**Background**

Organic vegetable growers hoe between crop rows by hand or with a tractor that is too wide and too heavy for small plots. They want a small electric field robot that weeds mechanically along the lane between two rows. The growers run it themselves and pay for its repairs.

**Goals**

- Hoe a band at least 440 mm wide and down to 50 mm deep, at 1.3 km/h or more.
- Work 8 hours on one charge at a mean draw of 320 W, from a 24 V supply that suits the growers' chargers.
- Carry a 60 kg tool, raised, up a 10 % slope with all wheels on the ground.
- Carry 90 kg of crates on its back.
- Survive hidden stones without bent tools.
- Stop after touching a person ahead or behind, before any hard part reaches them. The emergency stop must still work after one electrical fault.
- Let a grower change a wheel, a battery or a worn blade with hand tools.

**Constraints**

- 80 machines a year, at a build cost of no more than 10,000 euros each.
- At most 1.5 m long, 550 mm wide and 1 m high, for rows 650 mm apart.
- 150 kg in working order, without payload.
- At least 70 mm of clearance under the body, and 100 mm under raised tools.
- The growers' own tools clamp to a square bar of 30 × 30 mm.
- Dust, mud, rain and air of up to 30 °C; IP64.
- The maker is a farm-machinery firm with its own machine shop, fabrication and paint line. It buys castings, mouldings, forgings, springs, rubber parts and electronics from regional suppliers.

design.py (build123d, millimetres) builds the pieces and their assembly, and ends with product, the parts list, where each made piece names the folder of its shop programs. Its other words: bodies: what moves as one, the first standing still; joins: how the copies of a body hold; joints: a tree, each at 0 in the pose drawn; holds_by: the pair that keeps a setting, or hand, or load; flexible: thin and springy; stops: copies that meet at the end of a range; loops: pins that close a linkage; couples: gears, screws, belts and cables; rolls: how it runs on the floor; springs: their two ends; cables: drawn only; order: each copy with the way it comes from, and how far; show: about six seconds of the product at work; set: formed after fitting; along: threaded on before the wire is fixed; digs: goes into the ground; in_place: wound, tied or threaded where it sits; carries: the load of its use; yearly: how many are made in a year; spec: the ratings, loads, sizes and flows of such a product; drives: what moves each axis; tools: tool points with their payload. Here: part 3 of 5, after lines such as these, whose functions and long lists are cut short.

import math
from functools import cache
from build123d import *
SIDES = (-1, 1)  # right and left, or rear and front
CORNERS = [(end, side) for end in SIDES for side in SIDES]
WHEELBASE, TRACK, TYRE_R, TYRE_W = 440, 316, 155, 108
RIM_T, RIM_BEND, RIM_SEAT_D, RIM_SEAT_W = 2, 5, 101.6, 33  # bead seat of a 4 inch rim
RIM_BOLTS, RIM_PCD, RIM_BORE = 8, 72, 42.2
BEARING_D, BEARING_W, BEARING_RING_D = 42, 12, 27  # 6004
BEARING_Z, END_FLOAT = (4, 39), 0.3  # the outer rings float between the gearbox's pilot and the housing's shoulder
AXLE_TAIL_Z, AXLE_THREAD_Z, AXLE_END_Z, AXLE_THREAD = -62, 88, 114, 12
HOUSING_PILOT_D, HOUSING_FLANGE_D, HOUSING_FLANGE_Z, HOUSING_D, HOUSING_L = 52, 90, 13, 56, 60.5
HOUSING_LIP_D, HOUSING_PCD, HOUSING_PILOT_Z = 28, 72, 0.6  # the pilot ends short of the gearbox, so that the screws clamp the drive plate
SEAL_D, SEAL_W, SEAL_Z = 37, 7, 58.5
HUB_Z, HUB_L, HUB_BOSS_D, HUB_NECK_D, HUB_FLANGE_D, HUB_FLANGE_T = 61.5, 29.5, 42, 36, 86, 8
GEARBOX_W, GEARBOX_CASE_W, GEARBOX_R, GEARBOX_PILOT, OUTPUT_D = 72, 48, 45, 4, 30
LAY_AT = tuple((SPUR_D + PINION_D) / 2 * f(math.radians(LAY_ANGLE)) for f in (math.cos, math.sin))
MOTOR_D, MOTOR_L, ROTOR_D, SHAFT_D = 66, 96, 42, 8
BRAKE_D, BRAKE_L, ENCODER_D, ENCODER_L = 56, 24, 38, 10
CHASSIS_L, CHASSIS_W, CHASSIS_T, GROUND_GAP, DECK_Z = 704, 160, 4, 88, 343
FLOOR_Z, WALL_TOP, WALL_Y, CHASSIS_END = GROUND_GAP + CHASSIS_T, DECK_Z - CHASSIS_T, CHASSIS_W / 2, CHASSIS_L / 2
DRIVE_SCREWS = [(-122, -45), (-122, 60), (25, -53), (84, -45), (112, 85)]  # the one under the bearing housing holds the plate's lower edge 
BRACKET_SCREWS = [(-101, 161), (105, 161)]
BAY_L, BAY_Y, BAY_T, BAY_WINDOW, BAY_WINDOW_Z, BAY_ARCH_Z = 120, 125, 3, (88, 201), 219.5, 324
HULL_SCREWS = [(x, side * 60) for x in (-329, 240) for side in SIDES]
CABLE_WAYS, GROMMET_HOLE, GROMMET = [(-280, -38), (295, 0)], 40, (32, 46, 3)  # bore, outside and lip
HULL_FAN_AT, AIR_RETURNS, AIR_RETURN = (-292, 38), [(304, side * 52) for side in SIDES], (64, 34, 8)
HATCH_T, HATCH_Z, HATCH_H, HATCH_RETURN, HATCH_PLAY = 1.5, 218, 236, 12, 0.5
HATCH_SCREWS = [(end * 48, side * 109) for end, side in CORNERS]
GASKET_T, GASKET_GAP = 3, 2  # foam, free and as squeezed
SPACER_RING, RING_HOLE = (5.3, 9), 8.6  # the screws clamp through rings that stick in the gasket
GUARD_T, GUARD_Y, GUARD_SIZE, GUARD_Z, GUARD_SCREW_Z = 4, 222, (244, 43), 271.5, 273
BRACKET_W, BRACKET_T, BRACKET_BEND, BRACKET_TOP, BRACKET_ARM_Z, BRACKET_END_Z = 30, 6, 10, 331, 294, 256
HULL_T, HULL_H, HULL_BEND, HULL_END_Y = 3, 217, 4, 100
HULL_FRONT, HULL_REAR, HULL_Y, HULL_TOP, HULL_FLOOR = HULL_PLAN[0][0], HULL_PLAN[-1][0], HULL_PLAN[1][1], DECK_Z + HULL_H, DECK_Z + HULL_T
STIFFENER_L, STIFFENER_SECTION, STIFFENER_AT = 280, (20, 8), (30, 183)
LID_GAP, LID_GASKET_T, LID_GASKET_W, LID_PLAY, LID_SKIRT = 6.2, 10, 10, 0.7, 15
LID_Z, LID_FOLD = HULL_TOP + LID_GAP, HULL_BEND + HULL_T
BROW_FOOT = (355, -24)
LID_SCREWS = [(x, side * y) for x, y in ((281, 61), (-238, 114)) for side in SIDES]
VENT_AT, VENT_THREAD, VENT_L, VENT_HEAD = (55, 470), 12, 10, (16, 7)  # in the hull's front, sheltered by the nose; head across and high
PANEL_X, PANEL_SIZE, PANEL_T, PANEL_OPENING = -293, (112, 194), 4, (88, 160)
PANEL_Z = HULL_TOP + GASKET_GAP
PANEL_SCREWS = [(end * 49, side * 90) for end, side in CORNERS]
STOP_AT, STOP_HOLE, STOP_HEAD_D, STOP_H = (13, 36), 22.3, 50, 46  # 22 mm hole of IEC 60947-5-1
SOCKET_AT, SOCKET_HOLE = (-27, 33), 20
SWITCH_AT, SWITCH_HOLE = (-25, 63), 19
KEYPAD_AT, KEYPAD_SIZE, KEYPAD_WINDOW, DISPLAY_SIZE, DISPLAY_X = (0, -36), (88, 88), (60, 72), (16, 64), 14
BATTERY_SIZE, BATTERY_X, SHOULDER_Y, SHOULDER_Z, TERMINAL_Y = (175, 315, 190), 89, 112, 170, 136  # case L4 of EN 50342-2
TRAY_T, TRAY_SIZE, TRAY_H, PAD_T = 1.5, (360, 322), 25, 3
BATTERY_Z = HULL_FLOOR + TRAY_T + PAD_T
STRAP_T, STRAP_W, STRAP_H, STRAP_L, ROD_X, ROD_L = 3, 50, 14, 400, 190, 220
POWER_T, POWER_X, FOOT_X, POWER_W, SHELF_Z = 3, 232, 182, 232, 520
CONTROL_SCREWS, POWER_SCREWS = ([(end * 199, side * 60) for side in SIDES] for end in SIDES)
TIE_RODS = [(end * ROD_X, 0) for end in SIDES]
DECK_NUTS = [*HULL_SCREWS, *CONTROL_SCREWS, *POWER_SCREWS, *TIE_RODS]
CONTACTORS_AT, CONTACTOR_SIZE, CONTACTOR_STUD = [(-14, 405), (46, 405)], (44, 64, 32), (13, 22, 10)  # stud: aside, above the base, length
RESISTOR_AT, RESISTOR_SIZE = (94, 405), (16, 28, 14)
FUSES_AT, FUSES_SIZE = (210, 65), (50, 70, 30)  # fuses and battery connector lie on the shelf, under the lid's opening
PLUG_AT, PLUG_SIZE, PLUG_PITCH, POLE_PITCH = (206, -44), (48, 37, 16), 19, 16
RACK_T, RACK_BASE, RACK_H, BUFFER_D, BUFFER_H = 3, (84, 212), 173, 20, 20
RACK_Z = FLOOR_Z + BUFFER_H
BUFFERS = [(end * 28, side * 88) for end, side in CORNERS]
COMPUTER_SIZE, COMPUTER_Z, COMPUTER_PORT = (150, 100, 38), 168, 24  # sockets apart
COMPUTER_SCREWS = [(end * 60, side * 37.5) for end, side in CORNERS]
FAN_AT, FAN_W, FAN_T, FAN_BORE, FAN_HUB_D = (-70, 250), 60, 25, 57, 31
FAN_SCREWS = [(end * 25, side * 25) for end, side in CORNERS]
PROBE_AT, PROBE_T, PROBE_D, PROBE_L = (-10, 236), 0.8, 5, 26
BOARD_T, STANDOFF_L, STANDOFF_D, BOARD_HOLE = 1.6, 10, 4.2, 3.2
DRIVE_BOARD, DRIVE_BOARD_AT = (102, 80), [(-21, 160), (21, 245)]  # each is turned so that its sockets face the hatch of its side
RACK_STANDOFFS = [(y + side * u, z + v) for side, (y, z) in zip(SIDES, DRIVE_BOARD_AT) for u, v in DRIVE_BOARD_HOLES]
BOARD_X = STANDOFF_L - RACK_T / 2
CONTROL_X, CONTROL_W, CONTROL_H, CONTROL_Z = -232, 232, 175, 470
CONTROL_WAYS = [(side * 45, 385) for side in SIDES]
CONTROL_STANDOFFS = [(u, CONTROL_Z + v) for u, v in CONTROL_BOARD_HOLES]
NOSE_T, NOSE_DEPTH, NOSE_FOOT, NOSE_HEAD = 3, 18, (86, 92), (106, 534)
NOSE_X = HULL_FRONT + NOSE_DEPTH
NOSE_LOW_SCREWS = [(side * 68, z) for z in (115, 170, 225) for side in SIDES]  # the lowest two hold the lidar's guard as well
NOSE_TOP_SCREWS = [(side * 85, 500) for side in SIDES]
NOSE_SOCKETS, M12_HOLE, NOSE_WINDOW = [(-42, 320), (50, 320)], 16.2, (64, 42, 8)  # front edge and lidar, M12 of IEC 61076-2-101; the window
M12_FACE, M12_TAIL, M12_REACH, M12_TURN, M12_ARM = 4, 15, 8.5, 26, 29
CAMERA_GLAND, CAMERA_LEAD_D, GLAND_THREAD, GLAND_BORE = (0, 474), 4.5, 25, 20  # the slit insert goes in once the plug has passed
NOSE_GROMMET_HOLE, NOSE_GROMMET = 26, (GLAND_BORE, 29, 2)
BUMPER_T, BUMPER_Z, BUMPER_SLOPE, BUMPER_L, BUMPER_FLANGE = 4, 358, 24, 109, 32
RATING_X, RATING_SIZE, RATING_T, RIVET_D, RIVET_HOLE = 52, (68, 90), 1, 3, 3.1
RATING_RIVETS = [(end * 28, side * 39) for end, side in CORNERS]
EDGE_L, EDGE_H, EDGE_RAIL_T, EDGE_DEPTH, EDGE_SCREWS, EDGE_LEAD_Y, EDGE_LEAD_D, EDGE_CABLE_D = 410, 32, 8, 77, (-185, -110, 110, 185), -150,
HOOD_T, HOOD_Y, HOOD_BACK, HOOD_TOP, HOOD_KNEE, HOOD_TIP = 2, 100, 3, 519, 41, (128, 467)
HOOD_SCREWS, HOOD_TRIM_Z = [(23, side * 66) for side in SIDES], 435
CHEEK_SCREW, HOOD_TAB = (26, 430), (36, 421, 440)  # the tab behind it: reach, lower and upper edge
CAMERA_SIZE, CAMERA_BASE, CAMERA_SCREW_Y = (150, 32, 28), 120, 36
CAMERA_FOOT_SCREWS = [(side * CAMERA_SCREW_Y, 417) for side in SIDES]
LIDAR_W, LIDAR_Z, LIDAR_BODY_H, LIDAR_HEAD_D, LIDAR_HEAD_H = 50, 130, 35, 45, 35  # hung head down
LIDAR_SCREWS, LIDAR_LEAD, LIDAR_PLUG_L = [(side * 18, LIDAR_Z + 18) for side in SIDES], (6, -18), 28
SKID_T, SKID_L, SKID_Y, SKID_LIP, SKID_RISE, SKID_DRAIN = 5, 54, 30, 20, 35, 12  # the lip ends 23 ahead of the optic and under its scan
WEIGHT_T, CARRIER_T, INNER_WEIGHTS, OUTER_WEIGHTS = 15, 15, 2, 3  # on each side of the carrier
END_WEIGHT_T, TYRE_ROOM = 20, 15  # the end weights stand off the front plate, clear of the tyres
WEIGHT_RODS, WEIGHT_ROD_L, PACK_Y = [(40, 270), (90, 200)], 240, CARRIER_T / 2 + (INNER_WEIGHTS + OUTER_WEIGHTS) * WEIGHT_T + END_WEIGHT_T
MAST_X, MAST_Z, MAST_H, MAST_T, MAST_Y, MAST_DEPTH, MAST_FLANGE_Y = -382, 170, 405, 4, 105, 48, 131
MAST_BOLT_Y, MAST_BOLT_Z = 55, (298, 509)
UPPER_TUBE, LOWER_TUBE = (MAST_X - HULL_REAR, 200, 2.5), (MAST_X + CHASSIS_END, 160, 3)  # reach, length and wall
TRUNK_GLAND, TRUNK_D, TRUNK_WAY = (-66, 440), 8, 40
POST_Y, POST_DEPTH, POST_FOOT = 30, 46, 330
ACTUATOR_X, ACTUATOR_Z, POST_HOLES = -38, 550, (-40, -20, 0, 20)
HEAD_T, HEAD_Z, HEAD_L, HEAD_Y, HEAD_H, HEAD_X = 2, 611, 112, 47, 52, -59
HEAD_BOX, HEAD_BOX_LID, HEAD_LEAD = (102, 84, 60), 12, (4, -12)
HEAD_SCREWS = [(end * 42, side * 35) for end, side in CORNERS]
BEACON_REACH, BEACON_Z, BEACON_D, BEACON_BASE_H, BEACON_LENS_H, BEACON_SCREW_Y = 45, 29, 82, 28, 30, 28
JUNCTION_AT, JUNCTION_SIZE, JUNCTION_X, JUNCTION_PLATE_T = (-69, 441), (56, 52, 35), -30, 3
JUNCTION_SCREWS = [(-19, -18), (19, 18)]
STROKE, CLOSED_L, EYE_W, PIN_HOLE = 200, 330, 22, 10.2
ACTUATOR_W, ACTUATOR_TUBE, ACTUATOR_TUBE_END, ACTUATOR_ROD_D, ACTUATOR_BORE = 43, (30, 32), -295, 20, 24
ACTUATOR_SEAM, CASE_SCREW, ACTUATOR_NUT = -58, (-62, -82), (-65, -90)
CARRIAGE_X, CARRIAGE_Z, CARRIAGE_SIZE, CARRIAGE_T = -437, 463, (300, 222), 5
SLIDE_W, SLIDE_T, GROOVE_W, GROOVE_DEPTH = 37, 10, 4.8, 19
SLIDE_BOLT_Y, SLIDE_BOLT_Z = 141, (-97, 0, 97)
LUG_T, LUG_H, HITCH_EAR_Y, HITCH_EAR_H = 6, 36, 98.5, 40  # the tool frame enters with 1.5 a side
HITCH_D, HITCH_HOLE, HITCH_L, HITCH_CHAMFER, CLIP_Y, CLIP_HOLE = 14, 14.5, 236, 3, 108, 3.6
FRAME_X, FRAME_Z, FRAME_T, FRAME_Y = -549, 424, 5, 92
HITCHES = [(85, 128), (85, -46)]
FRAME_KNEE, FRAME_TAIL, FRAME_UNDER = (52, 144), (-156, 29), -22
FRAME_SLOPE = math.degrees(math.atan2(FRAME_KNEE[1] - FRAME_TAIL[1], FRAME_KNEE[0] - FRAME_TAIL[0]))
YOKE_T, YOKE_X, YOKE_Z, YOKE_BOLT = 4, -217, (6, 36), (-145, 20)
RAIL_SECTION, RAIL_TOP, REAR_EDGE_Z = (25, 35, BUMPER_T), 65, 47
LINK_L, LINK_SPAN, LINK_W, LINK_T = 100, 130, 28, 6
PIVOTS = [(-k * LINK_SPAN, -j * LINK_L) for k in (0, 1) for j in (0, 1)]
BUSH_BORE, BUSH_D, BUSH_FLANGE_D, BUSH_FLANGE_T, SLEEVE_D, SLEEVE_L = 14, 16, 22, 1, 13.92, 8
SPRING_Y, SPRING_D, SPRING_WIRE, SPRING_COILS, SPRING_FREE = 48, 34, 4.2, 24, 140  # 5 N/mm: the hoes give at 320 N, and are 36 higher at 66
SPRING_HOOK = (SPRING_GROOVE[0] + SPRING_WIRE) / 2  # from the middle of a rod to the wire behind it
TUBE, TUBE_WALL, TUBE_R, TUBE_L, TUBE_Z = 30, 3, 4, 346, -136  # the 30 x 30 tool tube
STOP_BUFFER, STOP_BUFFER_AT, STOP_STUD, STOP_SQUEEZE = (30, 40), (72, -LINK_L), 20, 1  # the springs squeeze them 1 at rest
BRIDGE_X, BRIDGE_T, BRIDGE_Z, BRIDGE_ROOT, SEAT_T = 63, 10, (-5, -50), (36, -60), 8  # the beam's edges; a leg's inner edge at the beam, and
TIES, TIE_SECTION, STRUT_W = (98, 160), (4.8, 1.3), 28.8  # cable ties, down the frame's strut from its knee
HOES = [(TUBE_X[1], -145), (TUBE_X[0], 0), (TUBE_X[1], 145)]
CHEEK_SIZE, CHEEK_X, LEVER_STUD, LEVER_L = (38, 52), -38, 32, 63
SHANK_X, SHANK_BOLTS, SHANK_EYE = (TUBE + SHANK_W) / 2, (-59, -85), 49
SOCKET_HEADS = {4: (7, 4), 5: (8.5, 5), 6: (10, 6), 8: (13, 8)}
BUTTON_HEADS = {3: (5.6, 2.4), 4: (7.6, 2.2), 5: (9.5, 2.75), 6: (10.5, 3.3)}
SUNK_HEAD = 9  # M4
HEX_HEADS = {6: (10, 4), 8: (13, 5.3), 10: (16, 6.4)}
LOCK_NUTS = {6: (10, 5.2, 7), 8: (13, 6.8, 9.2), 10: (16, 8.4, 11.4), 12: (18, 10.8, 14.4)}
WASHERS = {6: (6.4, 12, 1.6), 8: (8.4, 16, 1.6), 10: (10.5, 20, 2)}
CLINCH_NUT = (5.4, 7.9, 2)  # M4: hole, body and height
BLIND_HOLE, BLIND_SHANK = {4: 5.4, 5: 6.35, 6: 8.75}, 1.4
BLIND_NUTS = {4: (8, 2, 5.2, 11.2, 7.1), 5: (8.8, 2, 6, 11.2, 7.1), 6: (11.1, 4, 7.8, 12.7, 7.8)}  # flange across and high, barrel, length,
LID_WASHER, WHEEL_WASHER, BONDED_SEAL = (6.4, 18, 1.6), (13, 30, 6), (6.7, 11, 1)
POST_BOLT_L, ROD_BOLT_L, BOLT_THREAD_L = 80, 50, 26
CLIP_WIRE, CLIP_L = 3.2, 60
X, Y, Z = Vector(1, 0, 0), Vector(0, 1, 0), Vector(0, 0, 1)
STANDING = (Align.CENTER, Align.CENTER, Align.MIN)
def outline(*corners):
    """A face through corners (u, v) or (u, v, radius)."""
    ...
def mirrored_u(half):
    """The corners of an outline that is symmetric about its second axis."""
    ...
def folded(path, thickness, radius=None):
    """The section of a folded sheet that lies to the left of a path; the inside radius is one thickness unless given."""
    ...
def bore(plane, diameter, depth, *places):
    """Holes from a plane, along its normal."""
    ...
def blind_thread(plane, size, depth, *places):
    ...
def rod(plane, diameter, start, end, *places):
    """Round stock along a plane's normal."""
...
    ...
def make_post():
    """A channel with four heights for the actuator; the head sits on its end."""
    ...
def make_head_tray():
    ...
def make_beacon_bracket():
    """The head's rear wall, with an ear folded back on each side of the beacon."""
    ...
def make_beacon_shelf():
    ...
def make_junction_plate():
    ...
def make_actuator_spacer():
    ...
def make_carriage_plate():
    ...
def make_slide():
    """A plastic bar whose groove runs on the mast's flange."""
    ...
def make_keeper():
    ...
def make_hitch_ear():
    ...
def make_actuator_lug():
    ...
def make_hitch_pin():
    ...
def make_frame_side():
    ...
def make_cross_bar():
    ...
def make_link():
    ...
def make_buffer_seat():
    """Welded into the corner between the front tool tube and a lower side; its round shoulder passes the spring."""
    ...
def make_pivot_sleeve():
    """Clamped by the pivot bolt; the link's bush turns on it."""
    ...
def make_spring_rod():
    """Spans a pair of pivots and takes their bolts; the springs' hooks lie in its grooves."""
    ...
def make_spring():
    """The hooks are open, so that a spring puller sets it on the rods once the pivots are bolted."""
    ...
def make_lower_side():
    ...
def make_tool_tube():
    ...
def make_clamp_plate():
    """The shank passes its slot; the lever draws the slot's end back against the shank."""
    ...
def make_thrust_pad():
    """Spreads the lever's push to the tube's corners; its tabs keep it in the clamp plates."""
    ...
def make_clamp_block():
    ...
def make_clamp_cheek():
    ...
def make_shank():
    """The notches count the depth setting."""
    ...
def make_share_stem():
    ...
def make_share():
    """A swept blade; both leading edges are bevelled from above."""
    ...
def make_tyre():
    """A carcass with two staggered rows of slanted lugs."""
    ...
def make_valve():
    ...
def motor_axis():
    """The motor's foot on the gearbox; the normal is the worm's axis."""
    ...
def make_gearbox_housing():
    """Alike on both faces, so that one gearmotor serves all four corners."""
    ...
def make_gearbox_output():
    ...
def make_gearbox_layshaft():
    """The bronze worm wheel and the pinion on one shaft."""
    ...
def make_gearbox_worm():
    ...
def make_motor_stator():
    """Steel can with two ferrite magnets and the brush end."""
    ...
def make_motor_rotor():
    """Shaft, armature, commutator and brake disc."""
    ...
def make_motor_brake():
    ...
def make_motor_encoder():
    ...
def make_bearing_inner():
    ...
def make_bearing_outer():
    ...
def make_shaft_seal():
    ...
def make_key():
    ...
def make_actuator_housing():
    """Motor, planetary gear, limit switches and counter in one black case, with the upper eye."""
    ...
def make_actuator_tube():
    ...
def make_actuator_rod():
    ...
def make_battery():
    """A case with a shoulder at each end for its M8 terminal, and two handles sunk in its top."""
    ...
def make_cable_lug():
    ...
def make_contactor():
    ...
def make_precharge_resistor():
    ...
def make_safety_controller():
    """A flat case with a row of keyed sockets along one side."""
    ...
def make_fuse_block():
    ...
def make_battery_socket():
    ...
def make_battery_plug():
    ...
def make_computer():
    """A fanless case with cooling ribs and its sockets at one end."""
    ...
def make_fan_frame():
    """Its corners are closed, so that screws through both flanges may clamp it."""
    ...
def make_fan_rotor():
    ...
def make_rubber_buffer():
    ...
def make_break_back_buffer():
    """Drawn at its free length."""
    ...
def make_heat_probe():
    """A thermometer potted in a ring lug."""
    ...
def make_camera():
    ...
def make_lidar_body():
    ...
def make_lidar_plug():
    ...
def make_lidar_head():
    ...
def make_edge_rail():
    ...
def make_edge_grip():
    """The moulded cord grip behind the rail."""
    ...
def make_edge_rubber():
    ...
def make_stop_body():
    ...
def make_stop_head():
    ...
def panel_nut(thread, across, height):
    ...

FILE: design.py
def make_charge_socket():
    """A sealed socket with its screw cap on; a strap keeps the cap."""
    with BuildPart() as socket:
        rod(Plane.XY, 22, 3, 26)
        fillet(socket.edges().group_by(Axis.Z)[-1], 3)
        rod(Plane.XY, 26, 0, 3)
        rod(Plane.XY, SOCKET_HOLE, -14, 0)
        rod(Plane.XY, 14, -24, -14)
        extrude(Plane.XZ * folded([(-8, 21), (-24, 21), (-24, 1), (-8, 1)], 1.2, 7), 2.5, both=True)
    return socket.part


def make_switch_body():
    with BuildPart() as body:
        rod(Plane.XY, 22, 0, 3)
        chamfer(body.edges().group_by(Axis.Z)[-1], 1.5)
        rod(Plane.XY, SWITCH_HOLE, -14, 0)
        rod(Plane.XY, 17, -36, -14)
        bore(Plane.XY.offset(-12), 12.1, 15)
    return body.part


def make_switch_key():
    """The key in its barrel."""
    with BuildPart() as key:
        rod(Plane.XY, 12, -12, 3)
        block(Plane.XZ, 7, 8, 0, -1, 1, (0, 5))
        block(Plane.XZ, 18, 16, 6, -1, 1, (0, 15))
    return key.part


def make_keypad():
    with BuildPart() as keypad:
        block(Plane.XY, *KEYPAD_SIZE, 6, 0, 1.5)
        block(Plane.XY, KEYPAD_WINDOW[0] - 1, KEYPAD_WINDOW[1] - 1, 3, -14, 0)
        block(Plane.XY, *DISPLAY_SIZE, 1, 0.5, 1.5, (DISPLAY_X, 0), Mode.SUBTRACT)
        rod(Plane.XY, 10, 0, 2.2, *[(x, y * 22) for x in (-12, -30) for y in (-1, 0, 1)])
    return keypad.part


def make_display():
    with BuildPart() as display:
        block(Plane.XY, *DISPLAY_SIZE, 1, 0.5, 1.5, (DISPLAY_X, 0))
    return display.part


def make_head_box():
    length, width, height = HEAD_BOX
    with BuildPart() as case:
        block(Plane.XY, length, width, 6, 0, height - HEAD_BOX_LID)
        block(Plane.XY, length - 6, width - 6, 3, 3, height, mode=Mode.SUBTRACT)
        rod(Plane.XY, 10, 0, 12, *HEAD_SCREWS)
        rod(Plane.XY, 12, -14, 0, HEAD_LEAD)
        bore(Plane.XY, 4, 9, *HEAD_SCREWS)
    return case.part


def make_head_box_lid():
    length, width, height = HEAD_BOX
    with BuildPart() as lid:
        block(Plane.XY, length, width, 6, height - HEAD_BOX_LID, height)
        fillet(lid.edges().group_by(Axis.Z)[-1], 2)
        block(Plane.XY, length - 6, width - 6, 3, 0, height - 3, mode=Mode.SUBTRACT)
    return lid.part


def make_head_module():
    with BuildPart() as module:
        block(Plane.XY, 64, 52, 2, 3, 7)
        block(Plane.XY, 24, 24, 1, 7, 20, (-14, 8))
        block(Plane.XY, 22, 34, 1, 7, 11, (16, 0))
    return module.part


def make_beacon_base():
    with BuildPart() as base:
        rod(Plane.XY, BEACON_D, 0, BEACON_BASE_H)
        bore(Plane.XY, 5, 12, *[(0, side * BEACON_SCREW_Y) for side in SIDES])
    return base.part


def make_beacon_lens():
    r = BEACON_D / 2
    with BuildPart() as lens:
        turned((0, 0), (r + 1, 0), (r - 1, BEACON_LENS_H - 2, 7), (0, BEACON_LENS_H))
        with Locations((0, 0, 4)), PolarLocations(r + 1.5, 36):
            Cylinder(1.6, BEACON_LENS_H - 14, align=STANDING, mode=Mode.SUBTRACT)
    return lens.part


def make_junction_box():
    """A sealed box with the tool socket at its back and four cable entries below."""
    width, height, depth = JUNCTION_SIZE
    with BuildPart() as case:
        block(Plane.XY, width, height, 4, 0, depth)
        fillet(case.edges().group_by(Axis.Z)[-1], 2)
        block(Plane.XY, width - 6, height - 6, 2, 12, depth - 3, mode=Mode.SUBTRACT)
        rod(Plane.XY, 16, -14, 0)
        rod(Plane.XZ, 10, 0, height / 2 + 6, *[(k * 13, 12) for k in (-1.5, -0.5, 0.5, 1.5)])
        bore(Plane.XY, 4, 10, *JUNCTION_SCREWS)
    return case.part


def make_tool_plug():
    with BuildPart() as plug:
        turned((8, 0), (11, 0), (11, 13), (9, 13), (9, 17), (10, 17), (10, 34), (7.5, 34), (7.5, 38), (9, 38), (9, 46), (6, 51), (0, 51), (0, 10), (8, 10))
    return plug.part


def make_gland(lead):
    r = GLAND_THREAD / 2
    with BuildPart() as gland:
        hexagon(30, 0, 5)
        turned((0, -11), (r, -11), (r, 8), (15.5, 8), (15.5, 22), (r, 28), (0, 28))
        bore(Plane.XY.offset(-11), GLAND_BORE, 27)
        bore(Plane.XY, lead + 0.2, 28)
    return gland.part


def make_vent():
    """Air passes the membrane under its cap and water doesn't, so that the gaskets bear no pressure as hull and chassis warm and cool."""
    across, height = VENT_HEAD
    with BuildPart() as vent:
        hexagon(across, 0, height / 2)
        rod(Plane.XY, across - 1, 0, height)
        rod(Plane.XY, VENT_THREAD, -VENT_L, 0)
        bore(Plane.XY.offset(-VENT_L), 7, VENT_L + 3)
        with Locations((0, 0, height - 2.5)):
            Box(across, 7, 1.5, mode=Mode.SUBTRACT)
    return vent.part


def make_bulkhead_socket():
    with BuildPart() as socket:
        rod(Plane.XY, 20, 0, M12_FACE)
        rod(Plane.XY, 16, -M12_TAIL, 0)
        bore(Plane.XY.offset(M12_FACE - M12_REACH - 0.5), 12, 9)
    return socket.part


def make_angled_plug():
    """From the front of its screw ring; the lead leaves along x."""
    with BuildPart() as plug:
        turned((0, 0), (6, 0), (6, M12_REACH), (10, M12_REACH), (10, 14), (9.5, 14), (9.5, M12_TURN + 9.5, 6), (0, M12_TURN + 9.5))
        rod(Plane.YZ, 16, 0, M12_ARM, (0, M12_TURN))
    return plug.part


def make_cable_tie():
    """Drawn round the frame's strut and the lead on its outer face."""
    (width, thickness), half = TIE_SECTION, STRUT_W / 2
    with BuildPart() as tie:
        with BuildSketch():
            inside = outline(*mirrored_u([(half, -FRAME_T), (half, 0), (1, EDGE_CABLE_D + 0.1)]))
            offset(inside, thickness)
            add(inside, mode=Mode.SUBTRACT)
        extrude(amount=width / 2, both=True)
        block(Plane.XY, 8, 5, 1, -3.9, 3.9, (0, -FRAME_T - 3))
    return tie.part


def make_blind_rivet():
    """As set, with its mandrel."""
    r, grip = RIVET_D / 2, RATING_T + BUMPER_T
    with BuildPart() as rivet:
        turned((0, 1.3), (2, 1.3, 2), (3.15, 0.45), (3.15, 0), (r, 0), (r, -grip), (2.15, -grip), (2.15, -grip - 2), (r, -grip - 4), (0, -grip - 4))
    return rivet.part


def make_grommet(hole, wall, opening, outside, lip):
    inner, r, outer = opening / 2, hole / 2, outside / 2
    with BuildPart() as grommet:
        turned((inner, -lip, 1), (outer, -lip, 1), (outer, 0), (r, 0), (r, wall), (outer, wall), (outer, wall + lip, 1), (inner, wall + lip, 1))
    return grommet.part


def make_pivot_bush():
    with BuildPart() as bush:
        rod(Plane.XY, BUSH_FLANGE_D, 0, BUSH_FLANGE_T)
        rod(Plane.XY, BUSH_D, 0, BUSH_FLANGE_T + LINK_T)
        bore(Plane.XY, BUSH_BORE, BUSH_FLANGE_T + LINK_T)
    return bush.part


def make_clamp_lever():
    """Stud and hub along z, the handle toward +x."""
    with BuildPart() as lever:
        turned((0, -LEVER_STUD), (3.2, -LEVER_STUD), (4, 0.8 - LEVER_STUD), (4, 0), (6.5, 0), (6.5, 6), (9.25, 6), (8.2, 26, 2), (0, 26))
        for x, z, width, height in ((0, 18, 11, 9), (0.5 * LEVER_L, 23, 10, 8), (LEVER_L, 27, 12.5, 8)):
            with BuildSketch(Plane((x, 0, z), x_dir=Y, z_dir=X)):
                RectangleRounded(width, height, 3.5)
        loft(ruled=True)
    return lever.part


def make_r_clip():
    grip, loop, knee, rise = (HITCH_D + CLIP_WIRE) / 2 + 0.05, 2.4 * CLIP_WIRE, 2 * CLIP_WIRE, 3.2 * CLIP_WIRE
    run = math.sqrt((grip + knee) ** 2 - rise ** 2)
    back = -run - math.sqrt((knee + loop) ** 2 - (rise - loop) ** 2)
    f, g, tip = loop / (loop + knee), grip / (grip + knee), CLIP_L + back - loop - CLIP_WIRE / 2
    with BuildPart() as clip:
        with BuildLine() as wire:
            Line((tip, 0), (back, 0))
            a = TangentArc((back, 0), (back + f * (-run - back), loop + f * (rise - loop)), tangent=(-1, 0))
            b = TangentArc(a @ 1, (-g * run, g * rise), tangent=a % 1)
            c = TangentArc(b @ 1, (g * run, g * rise), tangent=b % 1)
            TangentArc(c @ 1, (run + 0.77 * knee, rise - 0.64 * knee), tangent=c % 1)
        with BuildSketch(Plane((tip, 0, 0), z_dir=-X)):
            Circle(CLIP_WIRE / 2)
        sweep(path=wire.line)
    return clip.part


# ---------------------------------------------------------------- standard fasteners

def hexagon(across, start, end, mode=Mode.ADD):
    extrude(Plane.XY.offset(start) * outline(*ring(across / math.cos(math.pi / 6), 6)), end - start, dir=Z, mode=mode)


def shank(d, length):
    turned((0, 0), (0, -length), (0.4 * d, -length), (d / 2, 0.1 * d - length), (d / 2, 0))


@cache
def socket_screw(d, length):
    across, height = SOCKET_HEADS[d]
    with BuildPart() as screw:
        rod(Plane.XY, across, 0, height)
        chamfer(screw.edges().group_by(Axis.Z)[-1], 0.1 * d)
        hexagon(0.8 * d, 0.45 * height, height, Mode.SUBTRACT)
        shank(d, length)
    return screw.part


@cache
def button_screw(d, length):
    across, height = BUTTON_HEADS[d]
    with BuildPart() as screw:
        turned((0, 0), (across / 2, 0), (across / 2, 0.2 * height), (0.33 * across, height, height), (0, height))
        hexagon(0.6 * d, 0.35 * height, height, Mode.SUBTRACT)
        shank(d, length)
    return screw.part


def sunk_screw(d, length):
    with BuildPart() as screw:
        turned((0, 0), (SUNK_HEAD / 2, 0), (0, -SUNK_HEAD / 2))
        shank(d, length)
        hexagon(0.6 * d, -1.5, 0, Mode.SUBTRACT)
    return screw.part


@cache
def hex_bolt(d, length):
    with BuildPart() as bolt:
        hexagon(HEX_HEADS[d][0], 0, HEX_HEADS[d][1])
        shank(d, length)
    return bolt.part


@cache
def lock_nut(d):
    across, flats, height = LOCK_NUTS[d]
    with BuildPart() as nut:
        hexagon(across, 0, flats)
        turned((0, flats), (0.47 * across, flats), (0.4 * across, height), (0, height))
        bore(Plane.XY, d, height)
    return nut.part


@cache
def washer(inside, outside, thickness):
    with BuildPart() as disc:
        rod(Plane.XY, outside, 0, thickness)
        bore(Plane.XY, inside, thickness)
    return disc.part


@cache
def clinch_nut():
    spigot, body, height = CLINCH_NUT
    with BuildPart() as nut:
        rod(Plane.XY, body, 0, height)
        rod(Plane.XY, spigot, -0.9, 0)
        bore(Plane.XY.offset(-1), 4, height + 1)
    return nut.part


@cache
def blind_nut(d):
    """A self-clinching nut with a closed end, standing on the back of its sheet."""
    across, high, barrel, length, depth = BLIND_NUTS[d]
    with BuildPart() as nut:
        turned((0, -BLIND_SHANK), (BLIND_HOLE[d] / 2, -BLIND_SHANK), (BLIND_HOLE[d] / 2, 0), (across / 2, 0), (across / 2, high), (barrel / 2, high), (barrel / 2, length), (0, length))
        blind_thread(Plane.XY.offset(-BLIND_SHANK), d, depth)
    return nut.part


def make_wing_nut():
    with BuildPart() as nut:
        Cone(6, 4.8, 7.8, align=STANDING)
        with BuildSketch(Plane.XZ):
            add(outline(*mirrored_u([(4, 7.8), (8.5, 15.6, 2), (15, 15.6, 2), (15, 10, 2), (5, 2.8)])))
        extrude(amount=1.2, both=True)
        bore(Plane.XY, 6, 16)
    return nut.part


def threaded_rod(d, length):
    with BuildPart() as stud:
        shank(d, length)
    return stud.part


# ---------------------------------------------------------------- places

def facing(origin, normal, x_dir=None):
    return Location(Plane(origin, x_dir=x_dir, z_dir=normal))


def on(frames, z=0, places=((0, 0),), flip=False):
    """Places on a plane of each frame; flipped, they look the other way."""
    return [frame * Pos(u, v, z) * Rot(180 * flip, 0, 0) for frame in frames for u, v in places]


def level(z, *places):
    return on([Pos()], z, places or [(0, 0)])


def across(x, *places):
    """Looks forward, with y to the side and z up."""
    return [facing((x, y, z), X, Y) for y, z in places or [(0, 0)]]


def upright(y, *places):
    """Stands in a plane along the robot, with x forward and z up."""
    return [facing((x, y, z), -Y, X) for x, z in places or [(0, 0)]]


def paired(y, *places):
    """Alike on the right and on the left."""
    return [frame for side in SIDES for frame in upright(side * y, *places)]


def outward(y, *places):
    """On the right and on the left, looking out."""
    return [facing((x, side * y, z), Y * side, X * -side) for side in SIDES for x, z in places or [(0, 0)]]


def within(frame, frames):
    return [frame * inner for inner in frames]


HANDS = [Rot(0, 0, 180), Pos()]  # a piece of the left side, set on the right and on the left
WHEELS = [f"{'front' if end > 0 else 'rear'} {'left' if side > 0 else 'right'}" for end, side in CORNERS]
AXLES = [facing((end * WHEELBASE / 2, side * WALL_Y, TYRE_R), Y * side, X * -side) for end, side in CORNERS]
PLATES, GEARBOXES, TYRES = ([facing((end * WHEELBASE / 2, side * y, TYRE_R), Y * (-end if handed else -1), X * (end if handed else 1)) for end, side in CORNERS]
                            for y, handed in ((WALL_Y + CHASSIS_T / 2, True), (WALL_Y - GEARBOX_W / 2, True), (TRACK / 2, False)))
MOTORS = [gearbox * Location(motor_axis()) for gearbox in GEARBOXES]
RIMS = on(AXLES, TRACK / 2 - WALL_Y)
BRACKETS = [(end, side, end * (WHEELBASE / 2 + u)) for end, side in CORNERS for u, _ in BRACKET_SCREWS]
GUARD_SCREWS = [facing((x, side * (GUARD_Y + GUARD_T), GUARD_SCREW_Z), Y * side) for _, side, x in BRACKETS]
HATCHES = outward(BAY_Y + GASKET_GAP, (0, HATCH_Z))
COMPUTER = facing((-RACK_T / 2, 0, COMPUTER_Z), -X, -Y)
FANS = across(RACK_T / 2, FAN_AT) + level(HULL_FLOOR, HULL_FAN_AT)
PROBE = facing((-RACK_T / 2, *PROBE_AT), -X, -Y)
DRIVE_BOARDS = [place * Rot(0, 0, 90 - 90 * side) for side, place in zip(SIDES, across(BOARD_X, *DRIVE_BOARD_AT))]
CONTROL, SAFETY = across(CONTROL_X + STANDOFF_L, (0, CONTROL_Z))[0], facing((CONTROL_X, 0, CONTROL_Z), -X, Z)
STANDOFFS = across(-RACK_T / 2, *RACK_STANDOFFS) + across(CONTROL_X, *CONTROL_STANDOFFS)
BATTERIES = [Pos(end * BATTERY_X, 0, BATTERY_Z) for end in SIDES]
TERMINALS = [Pos(end * BATTERY_X, side * TERMINAL_Y, BATTERY_Z + SHOULDER_Z) * Rot(0, 0, 180 * (end + side == 2)) for end, side in CORNERS]
STRAP_Z = BATTERY_Z + BATTERY_SIZE[2]
FUSES, BATTERY_PLUG = Pos(*FUSES_AT, SHELF_Z), Pos(*PLUG_AT, SHELF_Z) * Rot(0, 0, 90)
PANEL = Pos(PANEL_X, 0, PANEL_Z + PANEL_T)
GLANDS = on(across(HULL_FRONT - HULL_T, CAMERA_GLAND) + across(HULL_REAR, TRUNK_GLAND), flip=True)
VENT = across(HULL_FRONT, VENT_AT)[0]
BULKHEADS = across(CHASSIS_END, *NOSE_SOCKETS)
PLUGS = [place * Rot(0, 0, 180) for place in on(BULKHEADS, M12_FACE - M12_REACH)]
NOSE = Pos(NOSE_X, 0, 0)
CAMERA = NOSE * Location(camera_seat())
LIDAR = NOSE * Pos(SKID_T, 0, LIDAR_Z)
LIDAR_PLUG = LIDAR * Pos(*LIDAR_LEAD, LIDAR_BODY_H + 1)
CHEEKS = within(NOSE, outward(HOOD_Y, CHEEK_SCREW))
RATING = NOSE * Location(bumper_face()[0]) * Pos(RATING_X, 0, BUMPER_T)
WEIGHTS = [within(NOSE, paired((CARRIER_T + WEIGHT_T) / 2 + k * WEIGHT_T)) for k in range(INNER_WEIGHTS + OUTER_WEIGHTS)]
PACK_FACES = within(NOSE, outward(PACK_Y, *WEIGHT_RODS))
MAST = Pos(MAST_X, 0, MAST_Z)
MAST_BOLTS = [on(across(MAST_X - MAST_T, *[(side * MAST_BOLT_Y, z) for side in SIDES]), flip=True) for z in MAST_BOLT_Z]
HEAD = MAST * Pos(HEAD_X, 0, HEAD_Z)
BEACON = HEAD * Pos(-HEAD_L / 2 - BEACON_REACH, 0, BEACON_Z)
JUNCTION = MAST * across(JUNCTION_X, JUNCTION_AT)[0]
ACTUATOR = MAST * Pos(ACTUATOR_X, 0, ACTUATOR_Z)
ROD_EYE, LUG_Y = ACTUATOR * Pos(0, 0, -CLOSED_L), ACTUATOR_ROD_D / 2 + 0.2 + LUG_T / 2
CARRIAGE = across(CARRIAGE_X, (0, CARRIAGE_Z))[0]
SLIDES = [CARRIAGE * Pos(side * SLIDE_BOLT_Y, 0) * Rot(0, 0, 90 - 90 * side) for side in SIDES]
SLIDE_BOLTS = [(0, z) for z in SLIDE_BOLT_Z]
FRAME = Pos(FRAME_X, 0, FRAME_Z)
HITCH_PINS = [FRAME * facing((x, 0, z), Y, -Z) for x, z in HITCHES]
EDGES = [NOSE * Location(bumper_face()[1]), FRAME * facing((YOKE_X - RAIL_SECTION[2], 0, REAR_EDGE_Z), -X, -Y)]
JOURNALS = within(FRAME, outward(FRAME_Y + FRAME_T, *PIVOTS))
STRUT = FRAME * upright(-FRAME_Y - FRAME_T, FRAME_KNEE)[0] * Rot(0, 0, FRAME_SLOPE)
CABLE_TIES = [STRUT * facing((-along, -STRUT_W / 2, 0), X, Y) for along in TIES]
SPRING_WAY = Vector(-LINK_SPAN, 0, -LINK_L).normalized()
SPRINGS = [FRAME * facing(SPRING_WAY * -SPRING_HOOK + Y * (side * SPRING_Y), SPRING_WAY, SPRING_WAY.cross(Y)) for side in SIDES]
HOOK_BACK = SPRING_WAY.cross(Y)
STOP_BUFFERS = within(FRAME, on(across(BRIDGE_X, *[(side * STOP_BUFFER_AT[0], STOP_BUFFER_AT[1]) for side in SIDES]), flip=True))
SEATS = [FRAME * Pos(BRIDGE_X - STOP_BUFFER[1] + STOP_SQUEEZE - SEAT_T / 2, 0) * hand * across(0)[0] for hand in HANDS]
CLAMPS = [FRAME * Pos(x, y, TUBE_Z) for x, y in HOES]
SHANKS = [clamp * upright(0, (SHANK_X, 0))[0] for clamp in CLAMPS]


def pivot_bolts(*pivots):
    return within(FRAME, outward(FRAME_Y + FRAME_T + SLEEVE_L + WASHERS[10][2], *pivots))


if __name__ == "__main__":
    chassis_side, bay_frame, hatch, hatch_gasket = make_chassis_side(), make_bay_frame(), make_hatch(), make_hatch_gasket()
    guard_foot, guard_bracket, guard_bar, drive_plate, bearing_housing, axle = make_guard_foot(), make_guard_bracket(), make_guard_bar(), make_drive_plate(), make_bearing_housing(), make_axle()
    hub, seal_sleeve, rim_half, tyre, valve, key, shaft_seal = make_hub(), make_seal_sleeve(), make_rim_half(), make_tyre(), make_valve(), make_key(), make_shaft_seal()
    bearing_inner, bearing_outer = make_bearing_inner(), make_bearing_outer()
    gearbox_housing, gearbox_output, gearbox_layshaft, gearbox_worm = make_gearbox_housing(), make_gearbox_output(), make_gearbox_layshaft(), make_gearbox_worm()
    motor_stator, motor_rotor, motor_brake, motor_encoder = make_motor_stator(), make_motor_rotor(), make_motor_brake(), make_motor_encoder()
    hull_side, floor_stiffener, lid_boss, lid_rail, brow_cheek = make_hull_side(), make_floor_stiffener(), make_lid_boss(), make_lid_rail(), make_brow_cheek()
    battery, cable_lug, tie_rod, wing_nut, gland_nut, grommet = make_battery(), make_cable_lug(), threaded_rod(6, ROD_L), make_wing_nut(), panel_nut(GLAND_THREAD, 30, 6), make_grommet(GROMMET_HOLE, HULL_T, *GROMMET)
    contactor, bulkhead_socket, angled_plug, blind_rivet, cable_tie = make_contactor(), make_bulkhead_socket(), make_angled_plug(), make_blind_rivet(), make_cable_tie()
    inner_weight, outer_weight, end_weight, hood_tab, fan_frame, fan_rotor = make_inner_weight(), make_outer_weight(), make_end_weight(), make_hood_tab(), make_fan_frame(), make_fan_rotor()
    rubber_buffer, drive_board, nose_spacer, edge_rail, edge_rubber = make_rubber_buffer(), make_drive_board(), make_nose_spacer(), make_edge_rail(), make_edge_rubber()
    actuator_spacer, actuator_lug, slide, keeper, hitch_ear = make_actuator_spacer(), make_actuator_lug(), make_slide(), make_keeper(), make_hitch_ear()
    hitch_pin, r_clip, frame_side, cross_bar, link = make_hitch_pin(), make_r_clip(), make_frame_side(), make_cross_bar(), make_link()
    break_back_buffer, buffer_seat = make_break_back_buffer(), make_buffer_seat()
    pivot_sleeve, pivot_bush, spring_rod, spring, lower_side, tool_tube = make_pivot_sleeve(), make_pivot_bush(), make_spring_rod(), make_spring(), make_lower_side(), make_tool_tube()
    clamp_plate, clamp_block, clamp_cheek, clamp_lever = make_clamp_plate(), make_clamp_block(), make_clamp_cheek(), make_clamp_lever()
    thrust_pad, hoe_shank, share_stem, share = make_thrust_pad(), make_shank(), make_share_stem(), make_share()

    assembly = Compound(children=[
        Pos() * make_chassis_pan(),  # Chassis pan-1
        *[place * chassis_side for place in paired(WALL_Y - CHASSIS_T / 2)],  # Chassis side
        *[facing((x, side * (WALL_Y - CHASSIS_T), z), Y * -side) * blind_nut(6) for side, end in CORNERS for x, z in about_axle(end, DRIVE_SCREWS + BRACKET_SCREWS)],  # Side nut
        *[place * blind_nut(6) for place in on(across(CHASSIS_END - CHASSIS_T, *NOSE_LOW_SCREWS), flip=True)],  # Pan nut
        *[place * blind_nut(6) for place in on(level(WALL_TOP, *DECK_NUTS), flip=True)],  # Deck nut
        *[place * bulkhead_socket for place in BULKHEADS],  # Bulkhead socket
        *[place * panel_nut(16, 19, 3) for place in on(BULKHEADS, -CHASSIS_T, flip=True)],  # Bulkhead nut
        *[place * bay_frame for place in HANDS],  # Bay frame
        *[place * blind_nut(5) for place in on(HATCHES, -GASKET_GAP - BAY_T, HATCH_SCREWS, flip=True)],  # Hatch nut
        Pos(0, 0, WALL_TOP) * make_chassis_deck(),  # Chassis deck-1
        across(CHASSIS_T - CHASSIS_END, (0, MAST_BOLT_Z[0]))[0] * make_nut_bar(),  # Nut bar-1
        *[place * hatch_gasket for place in on(HATCHES, -GASKET_GAP)],  # Hatch gasket
        *[place * hatch for place in HATCHES],  # Hatch
        *[place * washer(*SPACER_RING, GASKET_GAP) for place in on(HATCHES, -GASKET_GAP, HATCH_SCREWS)],  # Hatch ring
        *[place * button_screw(5, 12) for place in on(HATCHES, HATCH_T, HATCH_SCREWS)],  # Hatch screw
        *[facing((x, side * (WALL_Y + CHASSIS_T), 0), Y * side, X * -side) * guard_foot for _, side, x in BRACKETS],  # Guard foot

        *[Pos(x, 0) * HANDS[side > 0] * guard_bracket for _, side, x in BRACKETS],  # Guard bracket
        *[facing((x, side * (WALL_Y + CHASSIS_T + BRACKET_T), TYRE_R + BRACKET_SCREWS[0][1]), Y * side) * socket_screw(6, 20) for _, side, x in BRACKETS],  # Bracket screw
        *[facing((end * (WHEELBASE + BRACKET_SCREWS[0][0] + BRACKET_SCREWS[1][0]) / 2, side * GUARD_Y, GUARD_Z), Y * side, X * -side) * guard_bar for end, side in CORNERS],  # Guard bar
        *[place * washer(*WASHERS[6]) for place in GUARD_SCREWS],  # Guard washer
        *[place * hex_bolt(6, 12) for place in on(GUARD_SCREWS, WASHERS[6][2])],  # Guard bolt

        *[place * drive_plate for place in PLATES],  # Drive plate
        *[facing((x, side * (WALL_Y + CHASSIS_T), z), Y * side) * socket_screw(6, 14) for end, side in CORNERS for x, z in about_axle(end, DRIVE_SCREWS)],  # Plate screw
        *[place * bearing_housing for place in AXLES],  # Bearing housing
        *[place * socket_screw(8, 25) for place in on(AXLES, HOUSING_FLANGE_Z, ring(HOUSING_PCD, 4, 45))],  # Housing screw
        *[place * shaft_seal for place in on(AXLES, SEAL_Z, flip=True)],  # Shaft seal
        *[place * Pos(0, 0, z) * bearing_outer for place in AXLES for z in BEARING_Z],  # Bearing outer ring
        *[place * Pos(0, 0, z) * bearing_inner for place in AXLES for z in BEARING_Z],  # Bearing inner ring
        *[place * axle for place in AXLES],  # Axle
        *[place * Location(seat) * key for place in AXLES for seat in key_seats()],  # Key
        *[place * seal_sleeve for place in on(AXLES, BEARING_Z[1] + BEARING_W)],  # Seal sleeve
        *[place * Rot(0, 0, 90) * hub for place in on(AXLES, HUB_Z)],  # Hub
        *[place * washer(*WHEEL_WASHER) for place in on(AXLES, HUB_Z + HUB_L)],  # Wheel washer
        *[place * lock_nut(AXLE_THREAD) for place in on(AXLES, HUB_Z + HUB_L + WHEEL_WASHER[2])],  # Wheel nut
        *[place * Rot(turn, 0, 0) * rim_half for place in RIMS for turn in (180, 0)],  # Rim half
        *[place * tyre for place in TYRES],  # Tyre
        *[place * Location(valve_seat()) * valve for place in RIMS],  # Valve
        *[place * socket_screw(6, 12) for place in on(RIMS, RIM_T, ring(RIM_PCD, RIM_BOLTS))],  # Rim screw
        *[place * gearbox_housing for place in GEARBOXES],  # Gearbox housing
        *[place * gearbox_output for place in GEARBOXES],  # Gearbox output
        *[place * gearbox_layshaft for place in on(GEARBOXES, 0, [LAY_AT])],  # Gearbox layshaft
        *[place * gearbox_worm for place in MOTORS],  # Gearbox worm
        *[place * motor_stator for place in MOTORS],  # Motor stator
        *[place * motor_rotor for place in MOTORS],  # Motor rotor
        *[place * motor_brake for place in on(MOTORS, MOTOR_L)],  # Motor brake
        *[place * motor_encoder for place in on(MOTORS, MOTOR_L + BRAKE_L)],  # Motor encoder

        Pos(0, 0, RACK_Z) * make_rack_base(),  # Rack base-1
        across(0)[0] * make_rack_wall(),  # Rack wall-1
        *[place * rubber_buffer for place in level(FLOOR_Z, *BUFFERS)],  # Rubber buffer
        *[place * button_screw(6, 10) for place in level(RACK_Z + RACK_T, *BUFFERS)],  # Buffer screw
        *[place * washer(*BONDED_SEAL) for place in on(level(GROUND_GAP, *BUFFERS), flip=True)],  # Floor seal
        *[place * button_screw(6, 12) for place in on(level(GROUND_GAP - BONDED_SEAL[2], *BUFFERS), flip=True)],  # Floor screw
        *[place * washer(3, STANDOFF_D, STANDOFF_L) for place in STANDOFFS],  # Standoff
        COMPUTER * make_computer(),  # Computer-1
        *[place * button_screw(4, 10) for place in on([COMPUTER], -RACK_T, COMPUTER_SCREWS, flip=True)],  # Computer screw
        *[place * fan_frame for place in FANS],  # Fan frame
        *[place * fan_rotor for place in FANS],  # Fan rotor
        *[place * clinch_nut() for fan, wall in zip(FANS, (RACK_T, HULL_T + CHASSIS_T)) for place in on([fan], -wall, FAN_SCREWS, flip=True)],  # Fan nut
        *[place * socket_screw(4, 35) for place in on(FANS, FAN_T, FAN_SCREWS)],  # Fan screw
        PROBE * make_heat_probe(),  # Heat probe-1
        on([PROBE], -RACK_T, flip=True)[0] * clinch_nut(),  # Probe nut-1
        on([PROBE], PROBE_T)[0] * socket_screw(4, 8),  # Probe screw-1
        *[place * drive_board for place in DRIVE_BOARDS],  # Drive board
        CONTROL * make_control_board(),  # Control board-1
        *[place * button_screw(3, 6) for place in on(STANDOFFS, STANDOFF_L + BOARD_T)],  # Board screw

        Pos(0, 0, DECK_Z) * make_hull_floor(),  # Hull floor-1
        *[Pos(0, 0, DECK_Z + HULL_H / 2) * Rot(turn, 0, 0) * hull_side for turn in (180, 0)],  # Hull side
        across(HULL_FRONT - HULL_T, (0, DECK_Z))[0] * make_hull_front(),  # Hull front-1
        across(HULL_REAR, (0, DECK_Z))[0] * make_hull_rear(),  # Hull rear-1
        Pos(0, 0, MAST_BOLT_Z[1]) * make_upper_nut_bar(),  # Upper nut bar-1
        Pos(0, 0, HULL_TOP - HULL_T) * make_hull_rim(),  # Hull rim-1
        *[Pos(STIFFENER_AT[0], side * STIFFENER_AT[1], DECK_Z - STIFFENER_SECTION[1] / 2) * floor_stiffener for side in SIDES],  # Floor stiffener
        *[place * lid_boss for place in level(HULL_TOP, *LID_SCREWS)],  # Lid boss
        *[place * blind_nut(6) for place in on(across(HULL_FRONT - HULL_T, *NOSE_TOP_SCREWS), flip=True)],  # Nose nut
        *[place * blind_nut(4) for place in on([Pos(PANEL_X, 0)], HULL_TOP - HULL_T, PANEL_SCREWS, flip=True)],  # Panel nut
        *[place * socket_screw(6, 12) for place in level(HULL_FLOOR, *HULL_SCREWS)],  # Hull screw
        *[place * grommet for place in level(DECK_Z, *CABLE_WAYS) + across(CONTROL_X, *CONTROL_WAYS)],  # Grommet
        GLANDS[0] * make_gland(CAMERA_LEAD_D),  # Camera gland-1
        GLANDS[1] * make_gland(TRUNK_D),  # Cable gland-1
        *[place * gland_nut for place in on(GLANDS, -HULL_T, flip=True)],  # Gland nut
        VENT * make_vent(),  # Vent-1
        on([VENT], -HULL_T, flip=True)[0] * panel_nut(VENT_THREAD, 17, 5),  # Vent nut-1
        Pos(0, 0, HULL_FLOOR) * make_battery_tray(),  # Battery tray-1
        Pos(0, 0, HULL_FLOOR + TRAY_T) * make_battery_pad(),  # Battery pad-1
        *[place * battery for place in BATTERIES],  # Battery
        *[place * cable_lug for place in TERMINALS],  # Cable lug
        *[place * hex_bolt(8, 12) for place in on(TERMINALS, 2)],  # Terminal bolt
        Pos(0, 0, STRAP_Z) * make_battery_strap(),  # Battery strap-1
        *[place * tie_rod for place in level(WALL_TOP - 5.5 + ROD_L, *TIE_RODS)],  # Tie rod
        *[Pos(x, y, z) * lock_nut(6) for (x, y), z in zip(TIE_RODS, (HULL_FLOOR + HULL_T, HULL_FLOOR + POWER_T))],  # Tie rod nut
        *[place * Rot(0, 0, 90) * wing_nut for place in level(STRAP_Z + STRAP_T, *TIE_RODS)],  # Wing nut
        Pos() * make_power_bracket(),  # Power bracket-1
        *[place * socket_screw(6, 14) for place in level(HULL_FLOOR + POWER_T, *POWER_SCREWS)],  # Power bracket screw
        *[place * clinch_nut() for place in on(across(POWER_X - POWER_T, *power_screws()), flip=True)],  # Ear nut
        *[place * clinch_nut() for place in on(level(SHELF_Z - POWER_T, *ear_screws(FUSES_AT, FUSES_SIZE), *plug_screws()), flip=True)],  # Shelf nut
        *[place * contactor for place in across(POWER_X, *CONTACTORS_AT)],  # Contactor
        across(POWER_X, RESISTOR_AT)[0] * make_precharge_resistor(),  # Precharge resistor-1
        FUSES * make_fuse_block(),  # Fuse block-1
        *[place * socket_screw(4, 10) for place in across(POWER_X + 3, *power_screws()) + level(SHELF_Z + 3, *ear_screws(FUSES_AT, FUSES_SIZE))],  # Ear screw
        BATTERY_PLUG * make_battery_socket(),  # Battery socket-1
        BATTERY_PLUG * Pos(-PLUG_SIZE[0] / 2, 0) * make_battery_plug(),  # Battery plug-1
        *[place * socket_screw(4, 25) for place in level(SHELF_Z + PLUG_SIZE[2], *plug_screws())],  # Socket screw
        Pos() * make_control_bracket(),  # Control bracket-1
        *[place * socket_screw(6, 14) for place in level(HULL_FLOOR + HULL_T, *CONTROL_SCREWS)],  # Control bracket screw
        *[place * clinch_nut() for place in across(CONTROL_X + HULL_T, *safety_screws())],  # Safety nut
        SAFETY * make_safety_controller(),  # Safety controller-1
        *[place * socket_screw(4, 10) for place in on(across(CONTROL_X - 3, *safety_screws()), flip=True)],  # Safety screw
        Pos(0, 0, HULL_TOP + (LID_GAP - LID_GASKET_T) / 2) * make_lid_gasket(),  # Lid gasket-1
        Pos(0, 0, LID_Z) * make_lid(),  # Lid-1
        *[place * lid_rail for place in paired(HULL_Y + LID_PLAY + HULL_T / 2, (0, LID_Z))],  # Lid rail
        Pos(BROW_FOOT[0], 0, LID_Z + BROW_FOOT[1]) * Rot(0, -brow_slope()[1], 0) * make_lid_brow(),  # Lid brow-1
        *[place * brow_cheek for place in paired(lid_plan()[0][1] - HULL_T / 2, (0, LID_Z))],  # Brow cheek
        *[place * washer(*LID_WASHER) for place in level(LID_Z + HULL_T, *LID_SCREWS)],  # Lid washer
        *[place * button_screw(6, 16) for place in level(LID_Z + HULL_T + LID_WASHER[2], *LID_SCREWS)],  # Lid screw
        Pos(PANEL_X, 0, HULL_TOP) * make_panel_gasket(),  # Panel gasket-1
        *[place * washer(*SPACER_RING, GASKET_GAP) for place in on([Pos(PANEL_X, 0)], HULL_TOP, PANEL_SCREWS)],  # Panel ring
        Pos(PANEL_X, 0, PANEL_Z) * make_panel(),  # Panel-1
        *[place * button_screw(4, 12) for place in on([PANEL], 0, PANEL_SCREWS)],  # Panel screw
        PANEL * Pos(*STOP_AT) * make_stop_body(),  # Stop button body-1
        PANEL * Pos(*STOP_AT) * make_stop_head(),  # Stop button head-1
        on([PANEL], -PANEL_T, [STOP_AT], flip=True)[0] * panel_nut(22, 27, 6),  # Stop button nut-1
        PANEL * Pos(*SOCKET_AT) * make_charge_socket(),  # Charge socket-1
        on([PANEL], -PANEL_T, [SOCKET_AT], flip=True)[0] * panel_nut(SOCKET_HOLE, 24, 4),  # Charge socket nut-1
        PANEL * Pos(*SWITCH_AT) * make_switch_body(),  # Main switch body-1
        PANEL * Pos(*SWITCH_AT) * make_switch_key(),  # Main switch key-1
        on([PANEL], -PANEL_T, [SWITCH_AT], flip=True)[0] * panel_nut(SWITCH_HOLE, 22, 3),  # Main switch nut-1
        PANEL * Pos(*KEYPAD_AT) * make_keypad(),  # Keypad-1
        PANEL * Pos(*KEYPAD_AT) * make_display(),  # Display-1

        NOSE * make_front_plate(),  # Front plate-1
        *[place * nose_spacer for place in across(HULL_FRONT, *NOSE_LOW_SCREWS, *NOSE_TOP_SCREWS)],  # Nose spacer
        *[place * socket_screw(6, 25) for place in across(NOSE_X, *NOSE_LOW_SCREWS[2:])],  # Nose screw
        *[place * socket_screw(6, 25) for place in across(NOSE_X, *NOSE_TOP_SCREWS)],  # Nose top screw
        *[place * blind_nut(5) for place in on(across(NOSE_X - NOSE_T, *CAMERA_FOOT_SCREWS), flip=True)],  # Camera nut
        across(NOSE_X - NOSE_T, CAMERA_GLAND)[0] * make_grommet(NOSE_GROMMET_HOLE, NOSE_T, *NOSE_GROMMET),  # Nose grommet-1
        *[place * angled_plug for place in PLUGS],  # Nose plug
        NOSE * make_bumper(),  # Bumper-1
        RATING * make_rating_plate(),  # Rating plate-1
        *[place * blind_rivet for place in on([RATING], RATING_T, RATING_RIVETS)],  # Plate rivet
        NOSE * make_hood_bracket(),  # Hood bracket-1
        across(NOSE_X)[0] * make_hood_trim(),  # Hood trim-1
        NOSE * make_hood(),  # Hood-1
        *[place * blind_nut(5) for place in on([NOSE], HOOD_TOP - HOOD_T - NOSE_T, HOOD_SCREWS, flip=True)],  # Hood nut
        *[place * button_screw(5, 10) for place in on([NOSE], HOOD_TOP, HOOD_SCREWS)],  # Hood screw
        *[NOSE * place * hood_tab for place in paired(HOOD_Y - HOOD_T - NOSE_T / 2)],  # Hood tab
        *[place * blind_nut(5) for place in on(CHEEKS, -HOOD_T - NOSE_T, flip=True)],  # Cheek nut
        *[place * button_screw(5, 10) for place in CHEEKS],  # Cheek screw
        NOSE * make_camera_bracket(),  # Camera bracket-1
        *[place * socket_screw(5, 10) for place in across(NOSE_X + NOSE_T, *CAMERA_FOOT_SCREWS)],  # Camera bracket screw
        CAMERA * make_camera(),  # Camera-1
        *[place * button_screw(4, 10) for place in on([CAMERA], -NOSE_T, [(side * CAMERA_SCREW_Y, 0) for side in SIDES], flip=True)],  # Camera screw
        NOSE * make_lidar_guard(),  # Lidar guard-1
        *[place * socket_screw(6, 30) for place in across(NOSE_X + SKID_T, *NOSE_LOW_SCREWS[:2])],  # Lidar guard screw
        LIDAR * make_lidar_body(),  # Lidar body-1
        LIDAR * Pos(LIDAR_W / 2, 0) * make_lidar_head(),  # Lidar head-1
        LIDAR_PLUG * make_lidar_plug(),  # Lidar plug-1
        *[place * sunk_screw(4, 12) for place in on(across(NOSE_X, *LIDAR_SCREWS), flip=True)],  # Lidar screw
        NOSE * upright(0)[0] * make_weight_carrier(),  # Weight carrier-1
        *[place * inner_weight for pair in WEIGHTS[:INNER_WEIGHTS] for place in pair],  # Inner weight
        *[place * outer_weight for pair in WEIGHTS[INNER_WEIGHTS:] for place in pair],  # Outer weight
        *[NOSE * place * end_weight for place in paired(PACK_Y - END_WEIGHT_T / 2)],  # End weight
        *[NOSE * place * threaded_rod(10, WEIGHT_ROD_L) for place in upright(-WEIGHT_ROD_L / 2, *WEIGHT_RODS)],  # Weight rod
        *[place * washer(*WASHERS[10]) for place in PACK_FACES],  # Weight washer
        *[place * lock_nut(10) for place in on(PACK_FACES, WASHERS[10][2])],  # Weight nut
        *[place * edge_rail for place in EDGES],  # Edge rail
        *[place * edge_rubber for place in EDGES],  # Edge rubber
        *[place * Pos(-end * EDGE_LEAD_Y, 0) * make_edge_grip() for place, end in zip(EDGES, SIDES)],  # Edge cord grip
        *[place * button_screw(5, 10) for place in on(EDGES, -BUMPER_T, [(y, 0) for y in EDGE_SCREWS], flip=True)],  # Edge screw

        MAST * make_mast(),  # Mast-1
        Pos(MAST_X - LOWER_TUBE[0] / 2, 0, MAST_BOLT_Z[0]) * make_lower_mast_tube(),  # Lower mast tube-1
        Pos(MAST_X - UPPER_TUBE[0] / 2, 0, MAST_BOLT_Z[1]) * make_upper_mast_tube(),  # Upper mast tube-1
        *[place * washer(*WASHERS[8]) for row in MAST_BOLTS for place in row],  # Mast washer
        *[place * make_lower_mast_sleeve() for place in on(MAST_BOLTS[0], -MAST_T, flip=True)],  # Lower mast sleeve
        *[place * make_upper_mast_sleeve() for place in on(MAST_BOLTS[1], -MAST_T, flip=True)],  # Upper mast sleeve
        *[place * hex_bolt(8, 50) for place in on(MAST_BOLTS[0], WASHERS[8][2])],  # Lower mast bolt
        *[place * hex_bolt(8, 45) for place in on(MAST_BOLTS[1], WASHERS[8][2])],  # Upper mast bolt
        MAST * make_post(),  # Post-1
        HEAD * make_head_tray(),  # Head tray-1
        HEAD * Pos(0, 0, HEAD_T) * make_head_box(),  # Head box-1
        HEAD * Pos(0, 0, HEAD_T) * make_head_module(),  # Head module-1
        HEAD * Pos(0, 0, HEAD_T) * make_head_box_lid(),  # Head box lid-1
        *[place * button_screw(4, 10) for place in on([HEAD], 0, HEAD_SCREWS, flip=True)],  # Head screw
        HEAD * Pos(-HEAD_L / 2, 0) * make_beacon_bracket(),  # Beacon bracket-1
        BEACON * make_beacon_shelf(),  # Beacon shelf-1
        BEACON * make_beacon_base(),  # Beacon base-1
        BEACON * Pos(0, 0, BEACON_BASE_H) * make_beacon_lens(),  # Beacon lens-1
        *[place * button_screw(5, 12) for place in on([BEACON], -HEAD_T, [(0, side * BEACON_SCREW_Y) for side in SIDES], flip=True)],  # Beacon screw
        JUNCTION * make_junction_plate(),  # Junction plate-1
        JUNCTION * make_junction_box(),  # Junction box-1
        *[place * button_screw(4, 12) for place in on([JUNCTION], -JUNCTION_PLATE_T, JUNCTION_SCREWS, flip=True)],  # Junction screw
        on([JUNCTION], -JUNCTION_PLATE_T - 1, flip=True)[0] * make_tool_plug(),  # Tool plug-1
        ACTUATOR * make_actuator_housing(),  # Actuator housing-1
        ACTUATOR * outward(ACTUATOR_W / 2 - BUTTON_HEADS[3][1], CASE_SCREW)[1] * button_screw(3, 6),  # Actuator case screw-1
        ACTUATOR * make_actuator_tube(),  # Actuator tube-1
        ACTUATOR * make_actuator_rod(),  # Actuator rod-1
        *[ACTUATOR * place * actuator_spacer for place in outward(EYE_W / 2 + 0.2)],  # Actuator spacer
        *[ACTUATOR * place * washer(*WASHERS[10]) for place in outward(POST_Y)],  # Post washer
        ACTUATOR * outward(POST_Y + WASHERS[10][2])[0] * hex_bolt(10, POST_BOLT_L),  # Post bolt-1
        ROD_EYE * outward(LUG_Y + LUG_T / 2)[0] * hex_bolt(10, ROD_BOLT_L),  # Rod bolt-1
        *[pin * outward(y)[1] * lock_nut(10) for pin, y in ((ACTUATOR, POST_Y + WASHERS[10][2]), (ROD_EYE, LUG_Y + LUG_T / 2))],  # Actuator nut

        CARRIAGE * make_carriage_plate(),  # Carriage plate-1
        *[ROD_EYE * Rot(0, 0, 180) * place * actuator_lug for place in paired(-LUG_Y)],  # Actuator lug
        *[FRAME * place * hitch_ear for place in paired(HITCH_EAR_Y + LUG_T / 2, *HITCHES)],  # Hitch ear

        *[place * slide for place in on(SLIDES, SLIDE_T / 2)],  # Slide
        *[place * keeper for place in on(SLIDES, SLIDE_T + CARRIAGE_T / 2)],  # Keeper
